Iron-ore plants need to draw magnetite out of ground ore slurry without stopping, between the mill and the dewatering plant. They need a wet magnetic drum separator that runs day and night with little attention. The operator sets it up once, then only greases it and looks at the discharge.

It stands indoors in spray and abrasive slurry with grains under 1 mm, bolted down over the plant's open tailings launder. Feed falls from an open pipe 1.4 m above the floor, and concentrate leaves into an open channel. The machine arrives in one piece by crane.

We expect to build 60 a year. It is a middle-priced machine: cost counts, but a stopped line costs the plant more. We are a general machine builder with cutting, forming, welding, machining and painting. Local suppliers offer castings, forgings, galvanising, rubber lining, plastics, electrical gear and standard drive parts.

| Need | Target or limit |
|---|---|
| Drum, trade size | 1,050 mm across, 2,400 mm long |
| Drum skin speed | 1.0 to 1.6 m/s |
| Field on the skin | at least 1,300 gauss |
| Shift of the magnetic zone, set from outside | at least 15° in all |
| Slurry | 110 to 160 m³/h |
| Wash water | 3 bar, 2-inch pipe thread, at most 45 m³/h |
| Piped tailings connection | DN150 PN10, drilled to EN 1092-1 |
| Outlets above the floor | at least 180 mm |
| Room, covers open | 4.2 × 2.2 × 1.9 m |
| Mass | at most 4.5 t |
| Force to open the inspection cover | at most 150 N |
| Supply | 380 V three-phase, 32 A plug; motors IP55 |
| Moving drive parts | guarded |

# The design

**What the plant's numbers ask for**

The trade size fixes the drum. At 1.3 m/s, the middle of the speed band, it turns at about 24 rpm. Three loads shape the rest: the weight of the magnets, the drag of magnetite on the skin, and 160 m³/h of slurry that must leave without emptying the pool or flooding it.

**Magnets that need no current**

Electromagnets would need roughly 6,500 ampere-turns a pole for 1,300 gauss. At 3 A/mm² that is about 10 kW of heat for six poles, inside a sealed drum. I choose ferrite poles in stainless cans, bought magnetised.

Six poles at 22° pitch, with alternating polarity, cover 126°. Alternation makes the catch tumble and shed trapped waste. Each pole bolts to a 20 mm mild steel bar that returns the flux. The pole faces clear the shell by 6 mm.

**A still magnet inside a turning drum**

A fixed shaft through both ends would need two running seals and a sprocket round one of them. Instead a stub bolted to the near head drives the drum, and the magnet shaft's near bearing sits in a hub inside that head. Only the far end needs a running seal.

The magnet system weighs about 1.5 t: poles 0.9 t, bars 0.3 t, shaft and plates 0.3 t. Its shaft is 140 mm honed tube with a 20 mm wall and plugged journals. Over 2,350 mm between bearings it sags about 0.9 mm, from 5WL³/384EI, and the support 0.22 m outside the far bearing adds about 0.3 mm. With the shell up to 0.3 mm off centre, more than 4 mm of the gap remains for the shell's out-of-roundness, which must be gauged.

Outside, an arm on flats of the shaft meets a turnbuckle 280 mm from the axis. Its 45 mm of travel each way gives 9° each way. At the highest setting 1.2 t of poles and bars, 0.36 m out and 24° off vertical, makes 1.7 kNm, or 6 kN in the turnbuckle. A split clamp then locks the shaft.

**Shell and heads**

The shell is 4 mm stainless, because every millimetre costs field. The heads are 40 mm aluminium: non-magnetic beside the pole ends, and 82 kg each where steel would be 240 kg. Each seats metal to metal on a welded-in ring, with 24 M12 bolts and an O-ring outside them. The 949 mm spigot enters a bore milled to 950 mm, which leaves room for weld shrinkage.

**Holding the pool**

Slurry spills over a full-width weir and runs with the shell through a 40 mm gap, at 0.45 m/s for 160 m³/h. The pan and lip are stainless, since mild steel there would draw the field and hold magnetite.

One full DN150 hole in the floor would pass about 130 m³/h under 0.5 m of head, so at 110 m³/h the pool would sink almost off the drum. Four exchangeable 65 mm orifices pass about 95 m³/h (0.64 × 0.0133 m² × 3.1 m/s). The rest crosses an inner weir to the DN150 outlet. The weir keeps the drum dipped by 150 mm.

**Getting the concentrate off**

Beyond the last pole the field fades, but fines still cling. A roller that clears the shell strips nothing, so I use a nylon brush whose bristles overlap the skin by 2 mm. Its 50 mm shaft sags about 3 mm, but almost along the skin, so the overlap changes by only 0.25 mm. Two pipes with 48 jets of 3 mm each rinse drum and brush. A lip sloping at 24° leads into the launder.

**Turning 61 to 1**

A 1,450 rpm motor drives 118 and 180 mm pulleys and a 40:1 reducer: 1,450 × 118/180/40 = 23.8 rpm. The 5.5 kW motor gives 2.2 kNm, or 4.2 kN at the skin. Coupling the motor in line would stretch the machine to about 4.1 m. The belt folds the motor back beside the reducer and lets a pulley change the speed. The stub's 70 mm end sees 33 MPa in torsion before its keyway. A separate 1.5 kW gearmotor turns the brush at 85 rpm.

**Frame**

Drum and magnets weigh about 2 t, so each end takes 10 kN. The frame is welded S235 channel, 140 and 100 mm deep, with cross beams of S355 and the drives on a strutted platform. Drives on their own foundation would have to be aligned on site. Packs of 1 mm shims and slots of 8 mm each way align drum, brush and reducer.

**Making sixty a year**

This volume pays for casting patterns but not press tools.

- **Frame:** sawn stock, welded in jigs.
- **Tank, covers and launder:** 5 and 3 mm sheet, laser cut, bent or rolled, welded and painted. Bends stay under 3 m long.
- **Shell:** three rolled staves, seam welded.
- **Bearing housings:** sand-cast grey iron, with 1.5° draft and 3 mm stock on machined faces.
- **Hubs, journals and seal cover:** turned S355. The stub is C45.

Motors, reducer, belt, couplings, bearings, seals, magnets and brushes are bought.

**Order of assembly**

1. Weld frame and tank, bolt them together, fit the launder, leak test and paint.
2. Slide the brush roller in through the far wall.
3. Weld the magnet frame completely, then bolt on the poles.
4. Weld the shell and rings, gauge the bores and slide the magnets in.
5. Fit hubs, heads and seals, then the stub with its bearing block.
6. Lower the drum, clamp it and set the magnets.
7. Fit reducer, motor, belt, guards, gearmotor, brush guard, pipes and flap.

**Check against the brief**

- **Drum size:** met, 1,050 × 2,400 mm.
- **Skin speed:** met, 1.3 m/s within 1.0 to 1.6.
- **Field:** to be tested; estimate 1,550 gauss.
- **Magnet shift:** met, 18° against 15°; 16° with the stop named below.
- **Slurry:** to be tested; at 160 m³/h, 95 leaves below and 65 over the weir.
- **Wash water:** threads match; flow to be tested, worked at 37 m³/h.
- **DN150 connection:** met, eight 22 mm holes on 240 mm.
- **Outlet height:** met, 216 mm at the lowest against 180.
- **Feed height:** met, rim at 1.26 m under the pipe at 1.4 m.
- **Room:** met, 3.72 × 1.94 × 1.70 m with the flap open, in 4.2 × 2.2 × 1.9 m.
- **Mass:** to be weighed; estimate 3.8 t.
- **Crane lift:** not shown; the four lugs' strength and the slings' clearance must be worked out.
- **Cover force:** met, about 95 N at worst, on closing, against 150.
- **Supply:** met, 7 kW in all, about 15 A of 32 (7,000/(1.73 × 380 × 0.7)); motors IP55.
- **Guards:** missed in part. Belt and drum coupling are covered. The brush's coupling and the drum's stub would otherwise turn bare, so each has a fixed sheet guard in two halves, bolted on at its bearing housing, which has to come off for repairs there. The brush's shaft is still bare for about 130 mm at each end, between tank wall and bearing housing. Both places must get a fixed sheet guard too before the machine is released. The flap opens onto the turning brush, so it needs a fixed grid beneath it or a switch that stops both motors.
- **Cost:** not costed.

These weak spots stay open:

- The brush rubs the shell and wears, and its roller needs 3 m of free floor beyond the far end. Brush life must be tested; the buyer must grant the floor, or the shaft be divided.
- Orifices of 65 mm block sooner than one large outlet; I must ask the buyer how the feed is screened.
- The DN150 flange has no room for an elbow above a flat floor; can the buyer's pipe drop straight down?
- Shell and tank carry no wear lining; wear in the plant's slurry must be measured to settle sheet thickness or lining.
- At the highest magnet setting the last pole reaches slightly past the brush; the turnbuckle needs a stop at 7° upward.

The cross beams reach an estimated 170 MPa, which needs a strain measurement. S235 yields at only 1.4 times that, too little under a 2 t drum, so these beams are S355 (355/170 = 2.1), at a slightly higher price.

design.py (build123d, millimetres) builds the pieces and their assembly, and ends with product, the parts list, where each made piece names the folder of its shop programs. Its other words: bodies: what moves as one, the first standing still; joins: how the copies of a body hold; joints: a tree, each at 0 in the pose drawn; holds_by: the pair that keeps a setting, or hand, or load; stops: copies that meet at the end of a range; loops: pins that close a linkage; couples: gears, screws, belts and cables; cables: drawn only; order: each copy with the way it comes from, and how far; show: about six seconds of the product at work; carries: the load of its use; yearly: how many are made in a year; spec: the ratings, loads, sizes and flows of such a product; tolerances: datums, sizes and fits that matter, by piece. Part 1 of 3:

FILE: design.py
"""Wet permanent-magnet drum separator, 1050 x 2400, with a discharge brush."""
from collections import namedtuple
from math import acos, atan2, cos, degrees, dist, radians, sin, tan

from build123d import *

# The drum's axis runs along y; the drive end is -y and the concentrate side is +x.


def polar(r, angle, about=(0, 0)):
    return about[0] + r * cos(radians(angle)), about[1] + r * sin(radians(angle))


# Frame
FRONT_X, BACK_X, END_Y, FRAME_Z = 720, -800, 1490, 965
BIG, SMALL, TOE, WEB = 140, 100, 50, 6  # channels 140 x 50 x 6 and 100 x 50 x 6
PLATE, HEAVY, SHEET, THIN, THIN_R = 10, 20, 5, 3, 4
BEAM_Y, POST_X, LOW_BEAM_Z = END_Y - BIG / 2, 280, 345
LOW_RAIL_Z, RAIL_Z = 350, 700
SEAT_Z, SEAT_Y, SEAT_GAUGE = RAIL_Z + BIG / 2, 1280, 28
FOOT_W, FOOT_L, ANCHOR_D, ANCHOR_OFF = 130, 200, 22, 25
GUSSET, LUG_Z = 120, 830
LUG = [(0, 0), (80, 0), (80, 25), (12, 125), (0, 125)]
LUG_EYE, LUG_EYE_D = (38, 34), 30
EDGE_Y = -2195
STRUTS = {"front": (FRONT_X, -1, 0, 38), "inner front": (POST_X, 1, 60, 40), "inner back": (-POST_X, -1, 140, 44), "back": (BACK_X, 1, 0, 38)}  # x, toes, setback, slope
DECK_Z, PAD = FRAME_Z + PLATE, 25
SHIM_T, SHIMS = 1, 5  # a pack of leaves under each bearing and the reducer sets its height
SHIM = SHIMS * SHIM_T
ADJUST = 8  # slots let the drum, the roller and their drives move so far each way along x
JACK_L, JACK_H, JACK_LOW = 50, 40, 12  # lugs for the jacking screws of motor and clamp
BASE_Z = FRAME_Z + PAD + SHIM
SLIP = 0.2  # play a side where one piece is slid into another and welded
CLEAR = {4: 4.2, 5: 5.5, 6: 6.6, 8: 9, 10: 11, 12: 13.5, 16: 17.5, 20: 22}
WASHERS = {10: (20, 10.5, 2), 12: (24, 13, 2.5), 16: (30, 17, 3), 20: (37, 21, 3)}  # ISO 7089: outside, bore, thickness

# Drum
AXIS_Z, DRUM_R, DRUM_L, SHELL_T, STAVES = 1175, 525, 2400, 4, 3
RING_BORE, RIM_R, RIM_BOLTS = 950, 495, 24
HEAD_T, SPIGOT_PLAY, SPIGOT_LEAD = 40, 1, 2  # each head centres in its end ring, whose weld shrinks it by about half this play, and seats on it metal to metal
RIM_RING, RIM_CORD, RIM_GROOVE_W, RIM_GROOVE_H = 1010, 5, 6.8, 3.8  # O-ring outside the rim bolts
HEAD_OUT = DRUM_L / 2 + HEAVY
HEAD_IN = HEAD_OUT - HEAD_T
ARROW_T, ARROW_HOLE, ARROW_SCREWS = 4, 13, [(-45, 416), (45, 416)]  # the screws are painted with the arrow
FLANGE_D, HUB_R, HUB_BOLTS, HUB_D, HUB_SPIGOT, HUB_REACH = 240, 100, 8, 170, 160, HEAD_T - 2
BEARING_BORE, BEARING_D, BEARING_W, BEARING_Y = 80, 140, 40, 1155  # sealed 2216
HUB_LIP, LIP_T, RECESS, FLOAT = 128, 10, 14, 3
CORD, CORD_GAP, FLANGE_RING, WASHER_T = 3.5, 2.7, 230, 1.5  # O-rings and sealing washers
INNER_SEAL, OUTER_SEAL, SEAL_WALL, NIPPLE_R, END_CAP = (120, 12), (95, 10), 3, 54, (100, 10)  # DIN 3760 seals and end cap: outside, width
BOSS_D, BOSS_Y, DRIVE_D, OUTPUT_D = 130, 1325, 80, 70
DRIVE_FROM, DRIVE_STEP, DRIVE_TO, COUPLING_L = HEAD_OUT - RECESS + END_CAP[1] + 1, 1490, 1615, 255
COUPLING_HUB, COUPLING_PLAY, COUPLING_SCREWS = 125, 0.05, (40, COUPLING_L - 40)  # the reducer's shaft slides into its hub
PLUMMER_Y = 1410

# Magnet system
# The shaft is honed cylinder tube, bore 100 H8, with a long plug at each end, since the lathe is too short for one piece
TUBE_D, TUBE_WALL, TUBE_Y, PLUG_L, PLUG_PLAY, PLUG_COLLAR, SHOULDER_D = 140, 20, 1100, 120, 0.05, 108, 92
NECK_D, NECK_Y, FLATS, ARM_Y, ARM_HOLE = 75, 1204, 52, 1465, 38
POLES, POLE_PITCH, ARC_LEAN, POLE_W, POLE_L, POLE_GAP = 6, 22, 15, 140, 2300, 6
BAR_R, SECTOR_YS, POLE_BOLT_YS = 400, (-1000, -335, 335, 1000), (-850, -200, 200, 850)
POLE_JACK_YS = (-920, -270, 270, 920)  # M16 screws here let a pole down against its pull, on studs in its bolt holes, and push it off again
POLE_ANGLES = [ARC_LEAN + POLE_PITCH * (k - (POLES - 1) / 2) for k in range(POLES)]
CLAMP_Y, CLAMP_L, CLAMP_W, CLAMP_SPLIT, CLAMP_BOLT = 1395, 150, 50, 1, 55
STOOL_L, STOOL_H, STOOL_W, STOOL_WALL, CLAMP_JACK_X = 220, 120, 80, 8, 87
CLAMP_H = AXIS_Z - FRAME_Z - STOOL_H - SHIM
ARM_R, ARM_ANGLE, PIN_D, PIN_HOLE, ANCHOR = 280, 140, 20, 20.5, (-520, FRAME_Z + 55)
POINTER_R, SCALE_R, SCALE_L, SCALE_H, SCALE_T, SCALE_SCREW = 142, 155, 110, 44, 2, 45  # the arm's pointer and its scale of degrees
SCALE_TICKS = [[polar(r, a - 90, (0, SCALE_R)) for r in (POINTER_R, POINTER_R + (14 if a % 5 else 24))] for a in range(-10, 11)]
ARM_PIN = polar(ARM_R, ARM_ANGLE, (0, AXIS_Z))
LINK_L, LINK_TRAVEL, JAW_W = dist(ANCHOR, ARM_PIN), 45, 50

# Tank: the lines are the middle of the sheet, as (x, z)
TANK_Y, BEND_R, PAN_GAP, LIP_GAP = 1240, 8, 40, 35
WALL_Y = TANK_Y + SHEET
FLOOR_Z, SEAM_X, REAR_X, FORE_X, FEED_Z = 325, -130, -730, 650, 1250
TANK_BACK = [(-880, FEED_Z), (-880, 1100), (REAR_X, 1010), (REAR_X, 700), (-410, 420), (-180, FLOOR_Z), (SEAM_X, FLOOR_Z)]  # with the feed box
CREST, PAN_END, LIP_START, PAN_FLAT, SHELF_SLOPE, LIP_SLOPE, LIP_X = 62, 15, 38, 45, 10, 24, 845
EDGE_W, EDGE_REACH, EDGE_SCREW, EDGE_YS = 75, 15, 35, range(-1190, 1191, 340)  # the strip that carries the lip in under the drum
WEIR_X, WEIR_SLOPE, WEIR_L, WEIR_FOLD = 85, 45, 670, 70
VENT_L, VENT_H, VENT_Z, VENT_YS = 300, 35, 845, (-750, -250, 250, 750)  # they air the overflow box, so that the weir cannot siphon
FEED_WEIR_X, FEED_WEIR_Z, BAFFLE_X, BAFFLE_Z, STIFFENER, DRAIN_D, DRAIN_YS = -690, 1130, -600, 1020, 40, 20, (-800, 0, 800)
OUTLET, OUTLET_D, OUTLET_WALL, OUTLET_L = (210, 250), 160, 4, 100  # overflow, DN150
OUTLET_FLANGE, OUTLET_PCD, OUTLET_Z = 285, 240, FLOOR_Z - SHEET / 2 - OUTLET_L - 6  # EN 1092-1 DN150 PN10
UNDERFLOWS, ORIFICE_D = [(-20, y) for y in (-930, -310, 310, 930)], 65  # 95 m3/h in all, falling into the plant's launder; exchanged to suit the feed
CLEAN_OUTS = [(-40, 420), (420, 500)]  # hand holes to the tailings box and the overflow box, in the far end wall
HATCH_BORE, HATCH_D, HATCH_R, HATCH_BOLTS, GASKET_T, GASKET_GAP = 130, 200, 83, 4, 3, 2.4  # rings of hand holes and underflows
ANGLE, TANK_FOOT_L, BRACKET_L = 60, 80, 236

# Splash cover, pipes and launder
COVER_X, COVER_FOOT, HINGE_Z, FLAP_LEAN, CHEEK_Z, FLAP_X, RETURN = 765, 915, 1192, 29, 1372, 510, 30
KNUCKLE, LEAF, HINGE_L, HINGE_GAP, HINGE_YS = 7, 45, 110, 4, (-810, 0, 810)
HINGE = (COVER_X + KNUCKLE, HINGE_Z)
LEAF_HOLES = [(36, -42), (22, -14), (22, 14), (36, 42)]
FLAP_OPEN, STOP_R, STOP_ANGLE, STOP_D, STOP_L, STAY_Y, STAY_T = 95, 95, 145, 20, 30, 1226, 8  # two stays inside the flap catch on pins
HANDLE_X, HANDLE_Y, HANDLE_W, HANDLE_H, HANDLE_D, HANDLE_R = 585, 315, 120, 65, 10, 15
TAG_Y, TAG_Z, TAG_L, TAG_H, TAG_T = 1065, 1065, 150, 90, 1
TAG_HOLES = [(u * (TAG_L / 2 - 8), v * (TAG_H / 2 - 8)) for u in (-1, 1) for v in (-1, 1)]
PATCH, PATCH_W, PATCH_H = (692, 1184), 85, 62
PIPES, PIPE_AIMS, PIPE_D, PIPE_WALL, PIPE_Y = [(654, 1298), (558, 1305)], (255, 235), 60.3, 3.6, 1355  # DN50
JETS, JET_PITCH, JET_D, SOCKET_D, SOCKET_L, SOCKET_LAP = 48, 50, 3, 70, 65, 15
THREAD_D, THREAD_PITCH, THREAD_L = 59.6, 2.309, 20  # pipe thread R 2
COLLAR_D, COLLAR_WALL, COLLAR_L = 76.1, 6, 30  # a pinch bolt in this collar holds each pipe, which can be aimed and drawn out
LAUNDER_BACK, LAUNDER_X, LAUNDER_TOP, LAUNDER_LOW, LAUNDER_KNEE = FRONT_X, 912, 822, 717, 475  # it hangs on two bolts and leans on the rails
SPOUT_Y, SPOUT_TOP, SPOUT_Z = 145, 265, 222
LAUNDER_W = LAUNDER_X - LAUNDER_BACK - 2 * SHEET
LAUNDER_SIDE = [(WALL_Y - SHEET / 2, LAUNDER_TOP), (WALL_Y - SHEET / 2, LAUNDER_KNEE + SHEET), (SPOUT_Y - SHEET, SPOUT_TOP + SHEET), (SPOUT_Y - SHEET, SPOUT_Z)]
CHEEK_X = COVER_X - THIN
END_WALL = [(-895, FEED_Z + 10), (-895, 1090), (-815, 1040), (-815, SEAT_Z), (-745, SEAT_Z), (-745, 692), (-418, 407), (-182, 310), (350, 310),
            (665, 547), (665, SEAT_Z), (740, SEAT_Z), (CHEEK_X, 795), (CHEEK_X, 826), (LIP_X, 792), (880, 814), (880, LAUNDER_TOP), (CHEEK_X, COVER_FOOT - 2),
            (CHEEK_X, 1185), (656, CHEEK_Z), (468, CHEEK_Z), (245, 1030), (-480, 1030), (-585, 1130), (-585, FEED_Z + 10)]

# Discharge roller
ROLLER, ROLLER_D, ROLLER_FROM, ROLLER_TO = (605, 1125), 50, -1462, 1512  # one length of bright bar, h9
BRUSH_D, BRUSH_L, BRUSH_CORE, BRUSH_ROWS, BRUSH_SCREW = 168, 600, 80, 12, 250  # the bristles reach 2 past the shell
BRUSH_YS = [BRUSH_L * (k - 1.5) for k in range(4)]
DOG_D, DOG_L, DOG_SCREW_L, POCKET_D, POCKET_H = 5.5, 4, 16, 6, 3  # the dog point of each brush screw, ISO 4028 M8, drives in a pocket of the shaft
POCKETS = [(ROLLER_D / 2, 0, z + s * BRUSH_SCREW) for z in BRUSH_YS for s in (-1, 1)]
BALL_D, BALL_W, NIPPLE_Z = 100, 25, 22  # self-aligning ball bearing 2211 K on its adapter sleeve
SPINDLE_D, JAW_Y, JAW_HUB, JAW_GAP, JAW_HUBS = 35, 1514, 38, 16, {ROLLER_D: 112, 35: 100}  # the jaw coupling's hubs: outside by bore
HUB_MID, CROSS_PIN, CROSS_PIN_L = (JAW_GAP + JAW_HUB) / 2, 12, 100  # the shaft is too long for the mill, so a pin drives it in place of a key
PORT_D, PORT_COVER_D, PORT_R = 180, 230, 103
GEARMOTOR_Y, GEARMOTOR_FOOT, GEARMOTOR_BASE, GEARMOTOR_MID = -1565, 15, (300, 160), 200
GEARMOTOR_HOLES = [(u * 135, v * 50) for u in (-1, 1) for v in (-1, 1)]

# Bearing housings, cast: radius, width, centre height, foot (length, width, thickness), bolts (x, size), cover screws (radius, count, size, depth),
# hollows as cast (diameter, z at which they start, each way) and bores as machined (diameter, from, to)
Housing = namedtuple("Housing", "r width drop length foot_w foot bolt_x bolt screw_r screws screw screw_depth hollows bores")
PEDESTAL = Housing(68, 70, ROLLER[1] - BASE_Z, 230, 50, 25, 93, 12, 58, 4, 6, 18, [(84, 0)], [(90, -35, -BALL_W / 2), (BALL_D, -BALL_W / 2, 35)])
PLUMMER = Housing(160, 110, AXIS_Z - BASE_Z, 480, 100, 35, 205, 20, 142, 6, 8, 24, [(132, 0), (250, 25)], [(BEARING_D + 0.06, -55, 55)])  # F7: its bearing floats
PLUMMER_HOLDS = [polar(98, a) for a in range(45, 360, 90)]  # holes in its web, which hold it on the mill
DRAFT, STOCK, SEAT_CUTTER = 1.5, 3, 18

# Drum drive
REDUCER_Y, CENTRES, REDUCER_RATIO, REDUCER_FOOT, REDUCER_FACE, OUTPUT_L = -1905, 300, 40, 25, 135, 150
REDUCER_BASE, REDUCER_MID = (600, 290), CENTRES / 2 - 30
REDUCER_HOLES = [(x, y) for x in (-130, 380) for y in (-125, 125)]
MOTOR_X, MOTOR_Y, MOTOR_H, MOTOR_FOOT, MOTOR_SHAFT, MOTOR_SHAFT_L = -495, -2060, 132, 18, 38, 80  # IEC 132S
MOTOR_HOLES, MOTOR_FEET = [(u * 108, y) for u in (-1, 1) for y in (89, 229)], 270
TAKE_UP, LET_OFF, MOTOR_JACK_X = 30, 45, -310  # the motor's travel to tension the belt and to fit it
SLOT_MID = (LET_OFF - TAKE_UP) / 2
MOTOR, INPUT = (MOTOR_X, DECK_Z + THIN + MOTOR_H), (CENTRES, AXIS_Z)
TRAY, TRAY_GAP = [(0, MOTOR_H + 50), (0, THIN / 2), (260, THIN / 2)], 4.5  # it moves with the motor and shuts its slot in the guard
BELT_Y, SMALL_PULLEY, LARGE_PULLEY, PULLEY_W, GROOVES = -2115, 118, 180, 50, (-15, 0, 15)  # SPA
GUARD_Y, GUARD_W, GUARD_T, GUARD_Z, GUARD_R = -2130, 116, 2, DECK_Z + 8, 85
GUARD = [(-605, GUARD_Z), (-605, 1230), (452, 1295), (452, GUARD_Z)]
POST_D, POST_WALL, POST_H = 16, 3, 62
GUARD_POSTS = [(x + s * (GUARD_T + POST_D) / 2, GUARD_Y + v * 40) for (x, _), s in ((GUARD[0], -1), (GUARD[-1], 1)) for v in (-1, 1)]
SHAFT_ROOM = MOTOR_SHAFT / 2 + SHIM + 3
GUARD_SLOTS = [((MOTOR_X + SLOT_MID, MOTOR[1]), MOTOR_SHAFT + TAKE_UP + LET_OFF + 6), (INPUT, MOTOR_SHAFT + 2 * ADJUST + 6)]
SILL_X, SILL_Y, SILL_L, SILL_HOLES = -105, GUARD_Y + GUARD_W / 2 + THIN, 900, [(-120, -32), (200, -32)]
SILL = [(0, AXIS_Z - DECK_Z - SHAFT_ROOM), (0, THIN / 2), (-50, THIN / 2)]
SHROUD_D, SHROUD_L = 76.1, 24
HOOD_Y, HOOD_L, HOOD_X, HOOD_FOOT, HOOD_R, HOOD_SLOT = -1618, 272, 125, 40, 100, 104  # over the drum coupling
HOOD_HALF = [(HOOD_X, AXIS_Z - DECK_Z + HOOD_X), (HOOD_X, THIN / 2), (HOOD_X + HOOD_FOOT, THIN / 2)]
HOOD, HOOD_RADII = [(-x, z) for x, z in HOOD_HALF[::-1]] + HOOD_HALF, [THIN_R, HOOD_R, HOOD_R, THIN_R]
HOOD_HOLES = [(u * (HOOD_X + 24), v * 85) for u in (-1, 1) for v in (-1, 1)]
STUB_GUARD_R, STUB_GUARD_L, STUB_GUARD_SCREWS = FLANGE_D / 2 + 4, 115, (0, 2, 3, 5)  # over the drum's stub; it shares these screws of the plummer's back cover
BRUSH_GUARD_R, BRUSH_GUARD_L, BRUSH_GUARD_D, BRUSH_GUARD_SCREW_R = 66, 155, 180, 80  # over the roller's coupling, up to the gearmotor's shoulder
STARTER, STARTER_HOLES, EARTH = (-725, -1620), (-105, 105), (-590, -1620)
STAPLE_XS, STAPLE_Y, STAPLE_W, STAPLE_H, STAPLE_D, STAPLE_R = (-260, 260), -1468, 18, 16, 5, 8  # loops of rod hold the gearmotor's cable on the beam, clear of the hood
KEYS = {35: (10, 8, 5, 40), 38: (10, 8, 5, 40), 70: (20, 12, 7.5, 110), 80: (22, 14, 9, 100)}  # DIN 6885 A: width, height, depth in the shaft, length
KEY_PLAY = 0.3
HEX = {6: (10, 4), 8: (13, 5.3), 10: (16, 6.4, 8.4, 11.4), 12: (18, 7.5, 10.8, 14.4), 16: (24, 10, 14.8, 19.6), 20: (30, 12.5, 18, 24)}  # across flats, head, nut, nut with its insert
UP, DOWN = (Align.CENTER, Align.CENTER, Align.MIN), (Align.CENTER, Align.CENTER, Align.MAX)


def pan_line(start, end, gap):
    """The tangents that hold the pan's arc between two angles from the drum's lowest point."""
    r = DRUM_R + gap + SHEET / 2
    first, last = (polar(r, a - 90, (0, AXIS_Z)) for a in (start, end))
    return [polar(-PAN_FLAT, start, first), polar(r / cos(radians(end - start) / 2), (start + end) / 2 - 90, (0, AXIS_Z)), polar(PAN_FLAT, end, last)]


def slope_to(point, slope, x):
    return x, point[1] - (x - point[0]) * tan(radians(slope))


FEED_PAN, LIP = pan_line(-CREST, PAN_END, PAN_GAP), pan_line(LIP_START, CREST, LIP_GAP)
FEED_PAN.insert(0, slope_to(FEED_PAN[0], SHELF_SLOPE, REAR_X + SHEET / 2 * (1 + sin(radians(SHELF_SLOPE)))))
LIP.append(slope_to(LIP[-1], LIP_SLOPE, LIP_X))
EDGE_AT = polar(EDGE_SCREW, -LIP_SLOPE, polar(SHEET / 2, 90 - LIP_SLOPE, LIP[-2]))  # the strip's screws, on top of the lip
FEED_WEIR = [(FEED_WEIR_X, slope_to(FEED_PAN[0], SHELF_SLOPE, FEED_WEIR_X - SHEET / 2)[1] + SHEET / 2 / cos(radians(SHELF_SLOPE))), (FEED_WEIR_X, FEED_WEIR_Z), (FEED_WEIR_X - STIFFENER, FEED_WEIR_Z)]
BAFFLE = [(BAFFLE_X - STIFFENER, BAFFLE_Z), (BAFFLE_X, BAFFLE_Z), (BAFFLE_X, FEED_Z), (BAFFLE_X - STIFFENER, FEED_Z)]
TANK_FRONT = [(SEAM_X, FLOOR_Z), (345, FLOOR_Z), (FORE_X, 555), (FORE_X, slope_to(LIP[-1], LIP_SLOPE, FORE_X + SHEET / 2)[1] - SHEET / 2 / cos(radians(LIP_SLOPE)))]
WEIR = [(WEIR_X, FLOOR_Z + SHEET / 2 * (1 + cos(radians(WEIR_SLOPE))))]
WEIR.append(polar(WEIR_L, WEIR_SLOPE, WEIR[0]))
WEIR.append(polar(WEIR_FOLD, WEIR_SLOPE - 90, WEIR[1]))
COVER = [(-KNUCKLE - THIN / 2, -HINGE_GAP), (-KNUCKLE - THIN / 2, COVER_FOOT - HINGE_Z + THIN / 2), (-KNUCKLE - RETURN, COVER_FOOT - HINGE_Z + THIN / 2)]
FLAP_ROOT, FLAP_TOP = polar(HINGE_GAP, 90 + FLAP_LEAN, polar(-KNUCKLE - THIN / 2, FLAP_LEAN)), CHEEK_Z + THIN / 2 - HINGE_Z
FLAP = [FLAP_ROOT, (FLAP_ROOT[0] - (FLAP_TOP - FLAP_ROOT[1]) * tan(radians(FLAP_LEAN)), FLAP_TOP), (FLAP_X - HINGE[0], FLAP_TOP)]


# Shared features
def channel(depth, length, start=(0, 0), end=(0, 0)):
    """Channel along z, its back on y = 0; each end is cut at (mitre, bevel)."""
    with BuildPart() as bar:
        with BuildSketch(Plane.XY.offset(-depth)):
            Rectangle(depth, TOE, align=(Align.CENTER, Align.MIN))
            with Locations((0, WEB)):
                Rectangle(depth - 2 * WEB, TOE, align=(Align.CENTER, Align.MIN), mode=Mode.SUBTRACT)
        extrude(amount=length + 2 * depth)
        for z, (mitre, bevel), keep in ((0, start, Keep.TOP), (length, end, Keep.BOTTOM)):
            split(bisect_by=Plane((0, 0, z), z_dir=(-tan(radians(mitre)), -tan(radians(bevel)), 1)), keep=keep)
    return bar.part


def angle_bar(length, holes):
    with BuildPart() as bar:
        with BuildSketch():
            Polygon((0, 0), (ANGLE, 0), (ANGLE, WEB), (WEB, WEB), (WEB, ANGLE), (0, ANGLE), align=None)
        extrude(amount=length / 2, both=True)
        with Locations(*[Pos(SEAT_Y - WALL_Y, WEB, z) * Rot(-90, 0, 0) for z in holes]):
            Hole(CLEAR[12] / 2, WEB)
    return bar.part


def tube(d, wall, length):
    with BuildPart() as bar:
        Cylinder(d / 2, length)
        Hole(d / 2 - wall)
    return bar.part


def disc(d, bore, t, holes=(0, 0, 0)):
    """A flat ring with a circle of holes: (radius, count, diameter)."""
    with BuildPart() as ring:
        with BuildSketch():
            Circle(d / 2)
            if bore:
                Circle(bore / 2, mode=Mode.SUBTRACT)
            if holes[1]:
                with PolarLocations(holes[0], holes[1], 180 / holes[1]):
                    Circle(holes[2] / 2, mode=Mode.SUBTRACT)
        extrude(amount=t)
    return ring.part


def flat_bar(length, width, t, holes, d, travel=0):
    """With travel, the holes are slots along the bar."""
    with BuildPart() as bar:
        with BuildSketch():
            Rectangle(length, width)
            with Locations(*holes):
                if travel:
                    SlotCenterToCenter(2 * travel, d, mode=Mode.SUBTRACT)
                else:
                    Circle(d / 2, mode=Mode.SUBTRACT)
        extrude(amount=t)
    return bar.part


def folded(line, t, width, radii=None, origin=None):
    """Bent sheet along a line of corners; radii are inside radii. Its origin is the line's first point, unless given."""
    ox, oy = origin or line[0]
    with BuildPart() as sheet:
        with BuildSketch():
            with BuildLine():
                FilletPolyline([(x - ox, y - oy) for x, y in line], radius=[r + t / 2 for r in radii or [BEND_R] * (len(line) - 2)])
            trace(line_width=t)
        extrude(amount=width / 2, both=True, dir=(0, 0, 1))
    return sheet.part


def turned(steps, bores=(), edge=1):
    """A round piece along z from steps of (diameter, from, to), less bores of the same form; its end edges are chamfered."""
    with BuildPart() as body:
        with BuildSketch(Plane.XZ) as section:
            for rows, mode in ((steps, Mode.ADD), (bores, Mode.SUBTRACT)):
                for d, z0, z1 in rows:
                    with Locations((0, z0)):
                        Rectangle(d / 2, z1 - z0, align=(Align.MIN, Align.MIN), mode=mode)
            if edge:
                face = section.face()
                chamfer([v for v in face.vertices() if v.X > 0 and sum(face.is_inside((v.X + a, v.Y + b)) for a in (-0.1, 0.1) for b in (-0.1, 0.1)) == 1], edge)
        revolve(axis=Axis.Z)
    return body.part

def rod_loop(w, h, d, r):
    """A U of round rod that stands on its ends; the sizes are those of its middle line."""
    with BuildPart() as loop:
        with BuildLine(Plane.XZ):
            FilletPolyline((-w / 2, 0), (-w / 2, h), (w / 2, h), (w / 2, 0), radius=r)
        with BuildSketch():
            with Locations((-w / 2, 0)):
                Circle(d / 2)
        sweep()
    return loop.part


def key_seat(d, z):
    """The pocket for a parallel key on the +y side of a shaft."""
    w, h, depth, length = KEYS[d]
    return Plane((0, d / 2 - depth, z), (0, 0, 1), (0, 1, 0)) * make_key(d)


def keyway(d, length):
    w, h, depth, _ = KEYS[d]
    with BuildPart() as slot:
        Box(d / 2 - depth + h + KEY_PLAY, w, 2 * length, align=(Align.MIN, Align.CENTER, Align.CENTER))
    return slot.part


# Frame
def make_leg():
    return channel(BIG, FRAME_Z - PLATE)

def make_cross_beam():
    return channel(BIG, FRONT_X - BACK_X - 2 * TOE)


def make_post():
    return channel(BIG, FRAME_Z - TOE - LOW_BEAM_Z)


def make_lower_rail():
    return channel(SMALL, 2 * (END_Y - BIG))


def make_upper_rail():
    with BuildPart() as rail:
        add(channel(BIG, 2 * (END_Y - BIG)))
        with Locations(*[Pos(0, SEAT_GAUGE, END_Y - BIG + y) * Rot(0, 90, 0) for y in (-SEAT_Y, SEAT_Y)]):
            Hole(CLEAR[12] / 2)
    return rail.part


def make_edge_beam():
    return channel(SMALL, FRONT_X - BACK_X, (0, 45), (0, -45))


def make_side_bearer():
    return channel(SMALL, -EDGE_Y - END_Y, (0, 45))


def make_inner_bearer():
    return channel(SMALL, -EDGE_Y - END_Y - TOE)


def strut_top(setback, slope):
    """The y at which a strut's middle line meets its bearer."""
    return EDGE_Y + setback + SMALL / 2 / sin(radians(slope))


def make_strut(which):
    _, toes, setback, slope = STRUTS[which]
    return channel(SMALL, (-END_Y - strut_top(setback, slope)) / cos(radians(slope)), (toes * (90 - slope), 0), (-toes * slope, 0))


def make_foot():
    with BuildPart() as foot:
        with BuildSketch():
            RectangleRounded(FOOT_L, FOOT_W, 5)
            with Locations((0, ANCHOR_OFF)):
                Circle(ANCHOR_D / 2, mode=Mode.SUBTRACT)  # M20 anchor
        extrude(amount=PLATE)
    return foot.part


def make_gusset():
    with BuildPart() as gusset:
        with BuildSketch():
            Polygon((0, 0), (0, -GUSSET), (8, -GUSSET), (GUSSET, -8), (GUSSET, 0), align=None)
        extrude(amount=PLATE / 2, both=True)
    return gusset.part


def make_lifting_lug():
    with BuildPart() as lug:
        with BuildSketch():
            Polygon(*LUG, align=None)
            with Locations(LUG_EYE):
                Circle(LUG_EYE_D / 2, mode=Mode.SUBTRACT)
        extrude(amount=HEAVY / 2, both=True)
    return lug.part


DECK_TAPS = GUARD_POSTS + [(STARTER[0], STARTER[1] + y) for y in STARTER_HOLES] + [(SILL_X + x, SILL_Y + y) for x, y in SILL_HOLES]
DECK_TAPS += [(x, HOOD_Y + y) for x, y in HOOD_HOLES] + [EARTH]


def make_deck():
    with BuildPart() as deck:
        with BuildSketch():
            with Locations((0, END_Y)):
                with Locations((BACK_X, EDGE_Y)):
                    Rectangle(FRONT_X - BACK_X, -EDGE_Y - END_Y, align=(Align.MIN, Align.MIN))
                with Locations((ROLLER[0], GEARMOTOR_Y - GEARMOTOR_MID)):
                    Rectangle(GEARMOTOR_BASE[0] + 3 * ADJUST, GEARMOTOR_BASE[1] + 24)  # tongue under the gearmotor
                    with Locations(*GEARMOTOR_HOLES):
                        SlotCenterToCenter(2 * ADJUST, CLEAR[12], mode=Mode.SUBTRACT)
                with Locations(*[(x, REDUCER_Y + y) for x, y in REDUCER_HOLES]):
                    SlotCenterToCenter(2 * ADJUST, CLEAR[16], mode=Mode.SUBTRACT)
                with Locations(*[(MOTOR_X + SLOT_MID + x, MOTOR_Y + y) for x, y in MOTOR_HOLES]):
                    SlotCenterToCenter(TAKE_UP + LET_OFF, CLEAR[10], mode=Mode.SUBTRACT)  # belt tension
                with Locations(*DECK_TAPS):
                    Circle(8 / 2, mode=Mode.SUBTRACT)
        extrude(amount=PLATE)
    return deck.part


def make_gearmotor_pad():
    return flat_bar(GEARMOTOR_BASE[0] + 2 * ADJUST, GEARMOTOR_BASE[1] - 10, HEAVY, GEARMOTOR_HOLES, CLEAR[12], ADJUST)


def make_pad(housing):
    return flat_bar(housing.length, housing.foot_w, PAD, [(-housing.bolt_x, 0), (housing.bolt_x, 0)], housing.bolt)


def make_shim(housing):
    return flat_bar(housing.length, housing.foot_w, SHIM_T, [(-housing.bolt_x, 0), (housing.bolt_x, 0)], housing.bolt + 1)


def make_clamp_shim():
    return flat_bar(CLAMP_L, CLAMP_W, SHIM_T, [(-CLAMP_BOLT, 0), (CLAMP_BOLT, 0)], CLEAR[16])


def make_reducer_shim():
    return flat_bar(REDUCER_BASE[0], 40, SHIM_T, [(x - REDUCER_MID, 0) for x, _ in REDUCER_HOLES[::2]], CLEAR[16])


def make_jack_lug():  # it stands with its hole low at the motor and high at the clamp
    return flat_bar(JACK_L, JACK_H, HEAVY, [(0, JACK_LOW - JACK_H / 2)], 12)


SCALE_TAPS = [(STOOL_W / 2, AXIS_Z - SCALE_R - FRAME_Z - STOOL_H / 2, z) for z in (-SCALE_SCREW, SCALE_SCREW)]


def make_stool():
    with BuildPart() as stool:
        with BuildSketch():
            RectangleRounded(STOOL_W, STOOL_H, 2 * STOOL_WALL)
            RectangleRounded(STOOL_W - 2 * STOOL_WALL, STOOL_H - 2 * STOOL_WALL, STOOL_WALL, mode=Mode.SUBTRACT)
        extrude(amount=STOOL_L / 2, both=True)
        with BuildSketch(Plane.ZX.offset(STOOL_H / 2)):
            with GridLocations(2 * CLAMP_BOLT, 0, 2, 1):
                SlotCenterToCenter(2 * ADJUST, CLEAR[16])
        extrude(amount=-STOOL_WALL, mode=Mode.SUBTRACT)
        with Locations(*[Pos(at) * Rot(0, 90, 0) for at in SCALE_TAPS]):
            Hole(5 / 2, STOOL_WALL)
    return stool.part


def make_link_lug():
    with BuildPart() as lug:
        with BuildSketch():
            Circle(30)
            Polygon((-45, FRAME_Z - ANCHOR[1]), (45, FRAME_Z - ANCHOR[1]), (30, 0), (-30, 0), align=None)
            Circle(PIN_HOLE / 2, mode=Mode.SUBTRACT)
        extrude(amount=HEAVY / 2, both=True)
    return lug.part


def make_cable_clip():
    return rod_loop(STAPLE_W, STAPLE_H, STAPLE_D, STAPLE_R)


# Tank
def make_end_wall(far=False):
    with BuildPart() as wall:
        with BuildSketch():
            with Locations((0, -AXIS_Z)):
                Polygon(*END_WALL, align=None)
                with Locations(*PIPES):
                    Circle(PIPE_D / 2 + 0.5, mode=Mode.SUBTRACT)
                if far:
                    with Locations(*CLEAN_OUTS):
                        Circle(HATCH_BORE / 2, mode=Mode.SUBTRACT)
                    with Locations(ROLLER):  # the roller goes in through this port
                        Circle(PORT_D / 2, mode=Mode.SUBTRACT)
                        with PolarLocations(PORT_R, 4, 45):
                            Circle(5 / 2, mode=Mode.SUBTRACT)
                else:
                    with Locations((ROLLER[0], ROLLER[1] + 8)):
                        SlotOverall(84, 68, 90, mode=Mode.SUBTRACT)
        extrude(amount=SHEET)
    return wall.part


def make_tank_back():
    return folded(TANK_BACK, SHEET, 2 * TANK_Y)


def make_tank_front():
    with BuildPart() as sheet:
        add(folded(TANK_FRONT, SHEET, 2 * TANK_Y))
        for places, bore in (([OUTLET], OUTLET_D - 2 * OUTLET_WALL), (UNDERFLOWS, HATCH_BORE)):
            with Locations(*[Pos(x - SEAM_X, 0, -y) * Rot(90, 0, 0) for x, y in places]):
                Cylinder(bore / 2, 2 * SHEET, mode=Mode.SUBTRACT)
        with BuildSketch(Plane.ZY.offset(SEAM_X - FORE_X)):
            with Locations(*[(y, VENT_Z - FLOOR_Z) for y in VENT_YS]):
                SlotOverall(VENT_L, VENT_H)
        extrude(amount=SHEET, both=True, mode=Mode.SUBTRACT)
    return sheet.part


def make_feed_pan():
    return folded(FEED_PAN, SHEET, 2 * TANK_Y, [BEND_R, DRUM_R + PAN_GAP])


def make_discharge_lip():
    with BuildPart() as lip:
        add(folded(LIP, SHEET, 2 * TANK_Y, [DRUM_R + LIP_GAP, BEND_R], EDGE_AT))
        with Locations(*[Pos(0, 0, y) * Rot(0, 0, -LIP_SLOPE) * Rot(-90, 0, 0) for y in EDGE_YS]):
            Hole(5 / 2, SHEET)
    return lip.part


def make_lip_strip():
    with BuildPart() as edge:
        with BuildSketch():
            with Locations((-EDGE_SCREW - EDGE_REACH, 0)):
                Rectangle(EDGE_W, 2 * TANK_Y - 12, align=(Align.MIN, Align.CENTER))
            with Locations(*[(0, y) for y in EDGE_YS]):
                SlotCenterToCenter(2 * ADJUST, CLEAR[5], mode=Mode.SUBTRACT)
        extrude(amount=THIN)
    return edge.part


def strip(length, width, t):
    with BuildPart() as plate:
        Box(length, width, t, align=(Align.CENTER, Align.MIN, Align.MIN))
    return plate.part


def make_weir():  # its crest is folded down to keep it straight
    return folded(WEIR, SHEET, 2 * TANK_Y)


def make_feed_weir():  # the feed fills the trough behind it and spills over its whole length
    with BuildPart() as weir:
        add(folded(FEED_WEIR, SHEET, 2 * TANK_Y))
        with Locations(*[Pos(0, DRAIN_D, y) * Rot(0, 90, 0) for y in DRAIN_YS]):
            Cylinder(DRAIN_D / 2, 2 * SHEET, mode=Mode.SUBTRACT)
    return weir.part


def make_baffle():
    return folded(BAFFLE, SHEET, 2 * TANK_Y)


def make_cheek_pad():
    return strip(PATCH_W, PATCH_H, SHEET)


def make_outlet_pipe():
    return tube(OUTLET_D, OUTLET_WALL, OUTLET_L)


def make_outlet_flange():
    return disc(OUTLET_FLANGE, OUTLET_D + 2 * SLIP, HEAVY, (OUTLET_PCD / 2, 8, CLEAR[20]))


def make_hatch_ring():
    return disc(HATCH_D, HATCH_BORE, PLATE, (HATCH_R, HATCH_BOLTS, 8))


def make_hatch_gasket():
    return disc(HATCH_D, HATCH_BORE, GASKET_T, (HATCH_R, HATCH_BOLTS, CLEAR[8]))


def make_hatch_cover():
    return disc(HATCH_D, 0, SHEET, (HATCH_R, HATCH_BOLTS, CLEAR[8]))


def make_orifice_plate():
    return disc(HATCH_D, ORIFICE_D, SHEET, (HATCH_R, HATCH_BOLTS, CLEAR[8]))


def make_tank_foot():
    return angle_bar(TANK_FOOT_L, [0])


def make_port_cover():
    return disc(PORT_COVER_D, ROLLER_D + 2 * ADJUST + 4, SHEET, (PORT_R, 4, CLEAR[5]))


def make_spray_pipe():
    with BuildPart() as pipe:
        add(tube(PIPE_D, PIPE_WALL, 2 * PIPE_Y))
        with Locations((0, 0, -PIPE_Y)):
            add(disc(SOCKET_D, THREAD_D, THREAD_L), mode=Mode.SUBTRACT)
        with Locations(Plane.YZ):
            with GridLocations(0, JET_PITCH, 1, JETS):
                Cylinder(JET_D / 2, PIPE_D, align=UP, mode=Mode.SUBTRACT)
    return pipe.part


def make_pipe_collar():
    with BuildPart() as collar:
        add(tube(COLLAR_D, COLLAR_WALL, COLLAR_L))
        with Locations(Rot(-90, 0, 0)):
            Cylinder(8 / 2, COLLAR_D, align=UP, mode=Mode.SUBTRACT)
    return collar.part


# Splash cover: sheet, flap and leaves have their origin on the hinge line
def leaf_holes(side, ys=(0,)):
    """Rivet places on the outer face of a leaf: side -1 is the fixed one, 1 the flap's."""
    return [Rot(0, 0, FLAP_LEAN * (side > 0)) * Pos(THIN - KNUCKLE, side * v, y + z) * Rot(0, 90, 0) for y in ys for v, z in LEAF_HOLES]


def make_cover_sheet():
    with BuildPart() as sheet:
        add(folded(COVER, THIN, 2 * WALL_Y, [THIN_R], (0, 0)))
        with Locations(*[(*COVER[1], z) for z in (-WALL_Y, WALL_Y)]):
            Box(2 * RETURN, 20, 2 * SHEET + 2, mode=Mode.SUBTRACT)  # the return stops short of the cheeks
        with Locations(*leaf_holes(-1, HINGE_YS)):
            Hole(CLEAR[4] / 2, 3 * THIN)
        with Locations(*[Pos(-KNUCKLE, TAG_Z - HINGE_Z + v, u - TAG_Y) * Rot(0, 90, 0) for u, v in TAG_HOLES]):
            Hole(CLEAR[4] / 2, 2 * THIN)
    return sheet.part


def make_flap():
    with BuildPart() as flap:
        add(folded(FLAP, THIN, 2 * WALL_Y, [THIN_R], (0, 0)))
        with Locations(*leaf_holes(1, HINGE_YS)):
            Hole(CLEAR[4] / 2, 3 * THIN)
    return flap.part


def make_flap_stay():
    lean, inside = Rot(0, 0, FLAP_LEAN), -KNUCKLE - THIN
    with BuildPart() as stay:
        with BuildSketch():
            Circle(STOP_R - STOP_D / 2 - 5)
            with Locations(lean * Pos(inside, 0)):  # foot along the flap
                Rectangle(16, 115, align=(Align.MAX, Align.MIN))
            with Locations(Rot(0, 0, STOP_ANGLE + FLAP_OPEN) * Pos(0, STOP_D / 2)):  # nose
                Rectangle(STOP_R + 12, 20, align=(Align.MIN, Align.MIN))
            Circle(STOP_R - STOP_D / 2 - 35, mode=Mode.SUBTRACT)
            with Locations(lean * Pos(inside, 0), Pos(inside - 4, 0)):
                Rectangle(3 * STOP_R, 3 * STOP_R, align=(Align.MIN, Align.CENTER), mode=Mode.SUBTRACT)
        extrude(amount=STAY_T / 2, both=True)
    return stay.part


def make_stop_pin():
    with BuildPart() as pin:
        Cylinder(STOP_D / 2, STOP_L)
    return pin.part


def make_handle():
    return rod_loop(HANDLE_W, HANDLE_H, HANDLE_D, HANDLE_R)


def make_rating_plate():
    with BuildPart() as plate:
        with BuildSketch():
            RectangleRounded(TAG_L, TAG_H, 8)
            with Locations(*TAG_HOLES):
                Circle(CLEAR[4] / 2, mode=Mode.SUBTRACT)
        extrude(amount=TAG_T)
    return plate.part


# Launder
def make_launder_wall(top):
    half = [(SPOUT_Y, SPOUT_Z), (SPOUT_Y, SPOUT_TOP), (WALL_Y, LAUNDER_KNEE), (WALL_Y, top)]
    with BuildPart() as wall:
        with BuildSketch():
            with Locations((0, -SPOUT_Z)):
                Polygon(*half, *[(-y, z) for y, z in half[::-1]], align=None)
        extrude(amount=SHEET)
    return wall.part


def make_launder_end(hand):
    with BuildPart() as end:
        add(folded(LAUNDER_SIDE, SHEET, LAUNDER_W))
        split(bisect_by=Plane((0, 0, hand * LAUNDER_W / 2), z_dir=(0, LAUNDER_W, hand * (LAUNDER_LOW - LAUNDER_TOP))), keep=Keep.BOTTOM)
    return end.part


def make_launder_bracket():  # a hole at each end, so that one piece serves both sides
    return angle_bar(BRACKET_L, [s * (BRACKET_L / 2 - SEAT_GAUGE) for s in (-1, 1)])


# Drum
def make_stave():  # the shell is three staves, which fit the laser's table
    with BuildPart() as stave:
        with BuildSketch(Plane.XZ):
            with Locations((DRUM_R - SHELL_T / 2, 0)):
                Rectangle(SHELL_T, DRUM_L)
        revolve(axis=Axis.Z, revolution_arc=360 / STAVES)
    return stave.part


def make_end_ring():
    return disc(2 * (DRUM_R - SHELL_T - SLIP), RING_BORE, HEAVY, (RIM_R, RIM_BOLTS, 12))

def make_head():
    seat, spigot, groove = HEAD_T - HEAVY, (RING_BORE - SPIGOT_PLAY) / 2, RIM_RING / 2
    with BuildPart() as head:
        with BuildSketch(Plane.XZ):
            Polygon((HUB_SPIGOT / 2, 0), (spigot - SPIGOT_LEAD, 0), (spigot, SPIGOT_LEAD), (spigot, seat), (DRUM_R, seat), (DRUM_R, HEAD_T), (HUB_SPIGOT / 2, HEAD_T), align=None)
            with Locations((groove, seat)):
                Rectangle(RIM_GROOVE_W, RIM_GROOVE_H, align=(Align.MIN, Align.MIN), mode=Mode.SUBTRACT)
        revolve(axis=Axis.Z)
        with Locations((0, 0, HEAD_T)):
            for r, count in ((RIM_R, RIM_BOLTS), (HUB_R, HUB_BOLTS)):
                with PolarLocations(r, count, 180 / count):
                    Hole(CLEAR[12] / 2)
            with Locations(*ARROW_SCREWS):
                Hole(5 / 2, ARROW_HOLE)
    return head.part

def make_arrow():
    """The raised arrow that shows which way the drum must turn."""
    with BuildPart() as arrow:
        with BuildSketch():
            with BuildLine():
                Polyline((-90, 416), (-96, 430), (-133, 380), (-72, 380), (-80, 388))
                ThreePointArc((-80, 388), (10, 403), (129, 342))
                Polyline((129, 342), (122, 372), (156, 363))
                ThreePointArc((156, 363), (20, 440), (-90, 416))
            make_face()
            with Locations(*ARROW_SCREWS):
                Circle(CLEAR[5] / 2, mode=Mode.SUBTRACT)
        extrude(amount=ARROW_T, dir=(0, 0, 1))
    return arrow.part


# Turned pieces: (diameter, from, to) outward along the axis. Hub from the head's inner face; cover and flange from its outer face.
HUB_FLOOR, COVER_NOSE = BEARING_Y - HEAD_IN, BEARING_Y + BEARING_W + 0.3 - HEAD_OUT
HUB = [(HUB_D, HUB_FLOOR - LIP_T, -HEAVY), (FLANGE_D, -HEAVY, 0), (HUB_SPIGOT - 0.1, 0, HUB_REACH)]
HUB_BORES = [(HUB_LIP, HUB_FLOOR - LIP_T, HUB_FLOOR), (BEARING_D - 0.05, HUB_FLOOR, HUB_REACH)]  # P7: the outer ring turns under load
SEAL_COVER = [(BEARING_D - 0.15, COVER_NOSE, 0), (FLANGE_RING, 0, CORD_GAP), (FLANGE_D, CORD_GAP, HEAVY)]  # the nose keeps the outer ring in
# Both seals face outward and the wall keeps them in; grease goes in between them and purges under the outer lip
SEAL_ZS = [-RECESS, HEAVY - SEAL_WALL - OUTER_SEAL[1]]
SEAL_COVER_BORES = [(HUB_LIP, COVER_NOSE, -RECESS), (INNER_SEAL[0], -RECESS, INNER_SEAL[1] - RECESS), (INNER_SEAL[0] - 6, INNER_SEAL[1] - RECESS, SEAL_ZS[1]),
                    (OUTER_SEAL[0], SEAL_ZS[1], HEAVY - SEAL_WALL), (NECK_D + 3, HEAVY - SEAL_WALL, HEAVY)]
DRIVE_FLANGE = [*SEAL_COVER, (BOSS_D, HEAVY, BOSS_Y - HEAD_OUT)]
DRIVE_FLANGE_BORES = [SEAL_COVER_BORES[0], (END_CAP[0], -RECESS, END_CAP[1] - RECESS), (DRIVE_D, END_CAP[1] - RECESS, BOSS_Y - HEAD_OUT)]  # the cap closes the keyway


def shaft_steps(start, *steps):
    """(diameter, from, to) measured from the inner end, out of (diameter, y at which it ends)."""
    ends = [start] + [y for _, y in steps]
    return [(d, a - start, b - start) for (d, b), a in zip(steps, ends)]


DRIVE_SHAFT = shaft_steps(DRIVE_FROM, (DRIVE_D + 0.09, BOSS_Y), (SHOULDER_D, PLUMMER_Y - BEARING_W / 2), (BEARING_BORE + 0.02, DRIVE_STEP), (OUTPUT_D + 0.02, DRIVE_TO))
DRIVE_KEYS = [(DRIVE_D, (BOSS_Y - DRIVE_FROM) / 2), (OUTPUT_D, (DRIVE_STEP + DRIVE_TO) / 2 - DRIVE_FROM)]
PLUG_FROM = TUBE_Y - PLUG_L
PLUG = [(TUBE_D - 2 * TUBE_WALL - PLUG_PLAY, TUBE_Y), (PLUG_COLLAR, TUBE_Y + 20)]
BLIND_JOURNAL = shaft_steps(PLUG_FROM, *PLUG, (SHOULDER_D, BEARING_Y - FLOAT), (BEARING_BORE - 0.02, BEARING_Y + BEARING_W + FLOAT))  # g6: this bearing floats
CLAMP_JOURNAL = shaft_steps(PLUG_FROM, *PLUG, (SHOULDER_D, BEARING_Y), (BEARING_BORE - 0.02, NECK_Y), (NECK_D, ARM_Y + HEAVY / 2 - 0.5))  # g6: this ring stands still
CLIP_D, CLIP_W = 76.5, 2.65  # groove for DIN 471 80 x 2.5
JOURNAL_CLIP, DRIVE_CLIP = BEARING_Y + BEARING_W - PLUG_FROM, PLUMMER_Y + BEARING_W / 2 - DRIVE_FROM


def flanged(steps, bores, d):
    with BuildPart() as flange:
        add(turned(steps, bores))
        with PolarLocations(HUB_R, HUB_BOLTS, 180 / HUB_BOLTS):
            Hole(d / 2)
    return flange.part


def make_hub():
    return flanged(HUB, HUB_BORES, 12)


def make_seal_cover():
    with BuildPart() as cover:
        add(flanged(SEAL_COVER, SEAL_COVER_BORES, CLEAR[12]))
        with Locations((0, NIPPLE_R, HEAVY)):
            Hole(5 / 2, HEAVY - SEAL_ZS[1] + 2)
            Hole(6 / 2, 10)
    return cover.part


def make_drive_flange():
    with BuildPart() as flange:
        add(flanged(DRIVE_FLANGE, DRIVE_FLANGE_BORES, CLEAR[12]))
        add(keyway(DRIVE_D, BOSS_Y - HEAD_OUT), mode=Mode.SUBTRACT)
    return flange.part


def make_drive_shaft():
    with BuildPart() as shaft:
        add(turned(DRIVE_SHAFT))
        add([key_seat(d, z) for d, z in DRIVE_KEYS], mode=Mode.SUBTRACT)
        with Locations((0, 0, DRIVE_CLIP)):
            add(disc(SHOULDER_D, CLIP_D, CLIP_W), mode=Mode.SUBTRACT)
    return shaft.part


# Magnet system
def make_magnet_shaft():
    return tube(TUBE_D, TUBE_WALL, 2 * TUBE_Y)


def make_blind_journal():
    return turned(BLIND_JOURNAL)


def make_clamp_journal():
    with BuildPart() as journal:
        add(turned(CLAMP_JOURNAL))
        with Locations((0, 0, JOURNAL_CLIP)):
            add(disc(SHOULDER_D, CLIP_D, CLIP_W), mode=Mode.SUBTRACT)
        with Locations((0, 0, ARM_Y - HEAVY / 2 - PLUG_FROM)):
            with GridLocations(0, FLATS + 20, 1, 2):
                Box(NECK_D, 20, HEAVY, align=UP, mode=Mode.SUBTRACT)  # flats for the arm
        with Locations((0, 0, CLAMP_JOURNAL[-1][2])):
            Hole(16 / 2, ARM_HOLE)
    return journal.part


def make_sector():
    half = POLE_PITCH / 2
    rim = [polar(BAR_R / cos(radians(half)), POLE_PITCH * (k - POLES / 2) - 90) for k in range(POLES + 1)]
    with BuildPart() as sector:
        with BuildSketch():
            Circle(TUBE_D / 2 + 40)
            Polygon(*rim, polar(TUBE_D / 2 + 40, 50), polar(TUBE_D / 2 + 40, 130), align=None)
            Circle(TUBE_D / 2 + SLIP, mode=Mode.SUBTRACT)  # the weld jig places it from the bearing seats
        extrude(amount=HEAVY / 2, both=True)
    return sector.part


def make_pole_bar():
    with BuildPart() as bar:
        add(flat_bar(POLE_L, POLE_W, HEAVY, [(y, 0) for y in POLE_BOLT_YS], CLEAR[12]))
        with Locations(*[(y, 0) for y in POLE_JACK_YS]):
            Hole(16 / 2)
    return bar.part


def make_clamp_half():
    with BuildPart() as half:
        with BuildSketch():
            with Locations((0, CLAMP_SPLIT)):
                Rectangle(CLAMP_L, CLAMP_H - CLAMP_SPLIT, align=(Align.CENTER, Align.MIN))
            Circle(NECK_D / 2, mode=Mode.SUBTRACT)
        extrude(amount=CLAMP_W / 2, both=True)
        with Locations(*[Pos(x, CLAMP_H) * Rot(-90, 0, 0) for x in (-CLAMP_BOLT, CLAMP_BOLT)]):
            Hole(CLEAR[16] / 2)
    return half.part


def make_arm():
    with BuildSketch() as eye:
        Circle(NECK_D / 2 + 0.3)
        Rectangle(2 * NECK_D, FLATS + 0.5, mode=Mode.INTERSECT)
    with BuildPart() as arm:
        with BuildSketch():
            Circle(70)
            Polygon((0, -70), (ARM_R, -30), (ARM_R, 30), (0, 70), align=None)
            with Locations(Rot(0, 0, -90 - ARM_ANGLE)):  # pointer
                Polygon((0, -40), (POINTER_R, -2), (POINTER_R, 2), (0, 40), align=None)
            add(eye.sketch, mode=Mode.SUBTRACT)
            with Locations((ARM_R, 0)):
                Circle(30)
                Circle(PIN_HOLE / 2, mode=Mode.SUBTRACT)
        extrude(amount=HEAVY / 2, both=True)
    return arm.part


def make_end_plate():
    return disc(90, CLEAR[16], PLATE)


def make_scale():
    with BuildPart() as plate:
        add(flat_bar(SCALE_L, SCALE_H, SCALE_T, [(-SCALE_SCREW, 0), (SCALE_SCREW, 0)], CLEAR[5]))
        with BuildSketch(Plane.XY.offset(SCALE_T)):
            for a, b in SCALE_TICKS:
                SlotCenterPoint(((a[0] + b[0]) / 2, (a[1] + b[1]) / 2), b, 0.2)
        extrude(amount=-0.3, mode=Mode.SUBTRACT)
    return plate.part


# Discharge roller
def make_roller_shaft():
    with BuildPart() as shaft:
        with Locations((0, 0, ROLLER_FROM)):
            Cylinder(ROLLER_D / 2, ROLLER_TO - ROLLER_FROM, align=UP)
        with Locations(Pos(0, 0, JAW_Y - HUB_MID) * Rot(0, 90, 0)):
            Hole(CROSS_PIN / 2)
        with Locations(*[Pos(at) * Rot(0, 90, 0) for at in POCKETS]):
            Hole(POCKET_D / 2, POCKET_H)
    return shaft.part


# Bearing housings: the bore lies along z, and the mould parts at z = 0
def seat_from(h):
    """The x at which the cutter of a washer's seat stops."""
    return h.bolt_x - ADJUST - WASHERS[h.bolt][0] / 2


def housing_casting(h):
    with BuildPart() as casting:
        with BuildSketch() as outline:
            with Locations((0, -h.drop - STOCK)):
                Rectangle(h.length, h.foot + 2 * STOCK, align=(Align.CENTER, Align.MIN))
            Rectangle(1.3 * h.r, h.drop, align=(Align.CENTER, Align.MAX))
            fillet([v for v in outline.vertices() if abs(v.X) < h.r and v.Y < -1], 6)
        stand = extrude(amount=h.foot_w / 2, both=True, taper=DRAFT)
        with BuildSketch():
            Polygon((4 - h.r, 0), (-h.r - 6, h.foot - h.drop), (h.r + 6, h.foot - h.drop), (h.r - 4, 0), align=None)
        ribs = extrude(amount=round(h.r / 11), both=True, taper=DRAFT)
        with BuildSketch():
            Circle(h.r)
        boss = extrude(amount=h.width / 2 + STOCK, both=True, taper=DRAFT)
        fillet(new_edges(stand, ribs, boss, combined=casting.part), 3)
        for d, z in h.hollows:
            with Locations(Pos(0, 0, z), Pos(0, 0, -z) * Rot(180, 0, 0)):
                Cone(d / 2, d / 2 + h.width * tan(radians(DRAFT)), h.width, align=UP, mode=Mode.SUBTRACT)
            if z:
                fillet([e for e in casting.edges().filter_by(GeomType.CIRCLE) if abs(e.radius - d / 2) < 0.01], 6)
    return casting.part


def housing(h):
    with BuildPart() as block:
        add(housing_casting(h))
        Box(2 * h.length, 2 * h.drop, h.width, mode=Mode.INTERSECT)
        add(turned(h.bores, edge=0), mode=Mode.SUBTRACT)
        with BuildSketch():  # seats for the washers
            with Locations(*[(s * (seat_from(h) + h.r / 2), h.foot - h.drop + SEAT_CUTTER / 2) for s in (-1, 1)]):
                SlotCenterToCenter(h.r, SEAT_CUTTER)
        extrude(amount=h.width / 2, both=True, mode=Mode.SUBTRACT)
        with BuildSketch(Plane.XZ.offset(h.drop)):
            with GridLocations(2 * h.bolt_x, 0, 2, 1):
                SlotCenterToCenter(2 * ADJUST, CLEAR[h.bolt])
        extrude(amount=-h.foot, mode=Mode.SUBTRACT)
        with Locations(Pos(0, 0, h.width / 2), Pos(0, 0, -h.width / 2) * Rot(180, 0, 0)):
            with PolarLocations(h.screw_r, h.screws, 180 / h.screws):
                Hole(h.screw / 2, h.screw_depth)
    return block.part


def make_pedestal():
    with BuildPart() as block:
        add(housing(PEDESTAL))
        with Locations(Pos(0, PEDESTAL.r, NIPPLE_Z) * Rot(-90, 0, 0)):
            Hole(6 / 2, PEDESTAL.r - BALL_D / 2 + 2)
    return block.part


def make_plummer_block():
    with BuildPart() as block:
        add(housing(PLUMMER))
        with Locations(*PLUMMER_HOLDS):
            Hole(CLEAR[6] / 2)
        with Locations(Pos(0, PLUMMER.r) * Rot(-90, 0, 0)):  # from the grease cup to the bearing's groove
            Hole(14 / 2, 18)
            Hole(12.5 / 2, PLUMMER.r - BEARING_D / 2 + 2)
    return block.part


def make_bearing_cover(h, shaft):
    return disc(2 * h.r - 4, shaft + 3, SHEET, (h.screw_r, h.screws, CLEAR[h.screw]))


# Belt guard
def make_guard_band():
    return folded(GUARD, GUARD_T, GUARD_W - 2 * GUARD_T, [GUARD_R] * 2)


def make_guard_side(back=False):
    with BuildPart() as side:
        with BuildSketch() as outline:
            Polygon(*[(x - GUARD[0][0], z - GUARD_Z) for x, z in GUARD[::-1]], align=None)
            fillet(outline.vertices().sort_by(Axis.Y)[2:], GUARD_R + GUARD_T / 2)
            if back:  # it drops over both shafts
                for (x, z), width in GUARD_SLOTS:
                    with Locations((x - GUARD[0][0], 0)):
                        RectangleRounded(width, 2 * (z - GUARD_Z + SHAFT_ROOM), 20, mode=Mode.SUBTRACT)
        extrude(amount=GUARD_T)
    return side.part


def make_guard_sill():  # closes the guard's slots under the shafts
    with BuildPart() as sill:
        add(folded(SILL, THIN, SILL_L, [THIN_R], (0, 0)))
        with Locations((0, MOTOR[1] - DECK_Z - SHAFT_ROOM, SILL_L / 2 - 90)):
            Box(2 * THIN, SILL_L, SILL_L, align=(Align.CENTER, Align.MIN, Align.MAX), mode=Mode.SUBTRACT)
        with Locations(*[Pos(y, THIN, x) * Rot(-90, 0, 0) for x, y in SILL_HOLES]):
            Hole(CLEAR[8] / 2)
    return sill.part


def make_motor_tray():
    with BuildPart() as tray:
        add(folded(TRAY, THIN, MOTOR_FEET, [THIN_R], (0, 0)))
        with Locations(*[Pos(TRAY_GAP + y, THIN, x) * Rot(-90, 0, 0) for x, y in MOTOR_HOLES]):
            Hole(CLEAR[10] / 2, THIN)
        with Locations(Pos(0, THIN + MOTOR_H) * Rot(0, 90, 0)):
            Hole(MOTOR_SHAFT / 2 + 4)
    return tray.part


def make_guard_post():
    return tube(POST_D, POST_WALL, POST_H)


def make_shaft_shroud():  # round the reducer's input, between it and the belt guard
    return tube(SHROUD_D, PIPE_WALL, SHROUD_L)


def make_coupling_guard():
    with BuildPart() as guard:
        add(folded(HOOD, THIN, HOOD_L, HOOD_RADII, (0, 0)))
        with Locations(*[Pos(x, THIN, y) * Rot(-90, 0, 0) for x, y in HOOD_HOLES]):
            Hole(CLEAR[8] / 2)
    return guard.part
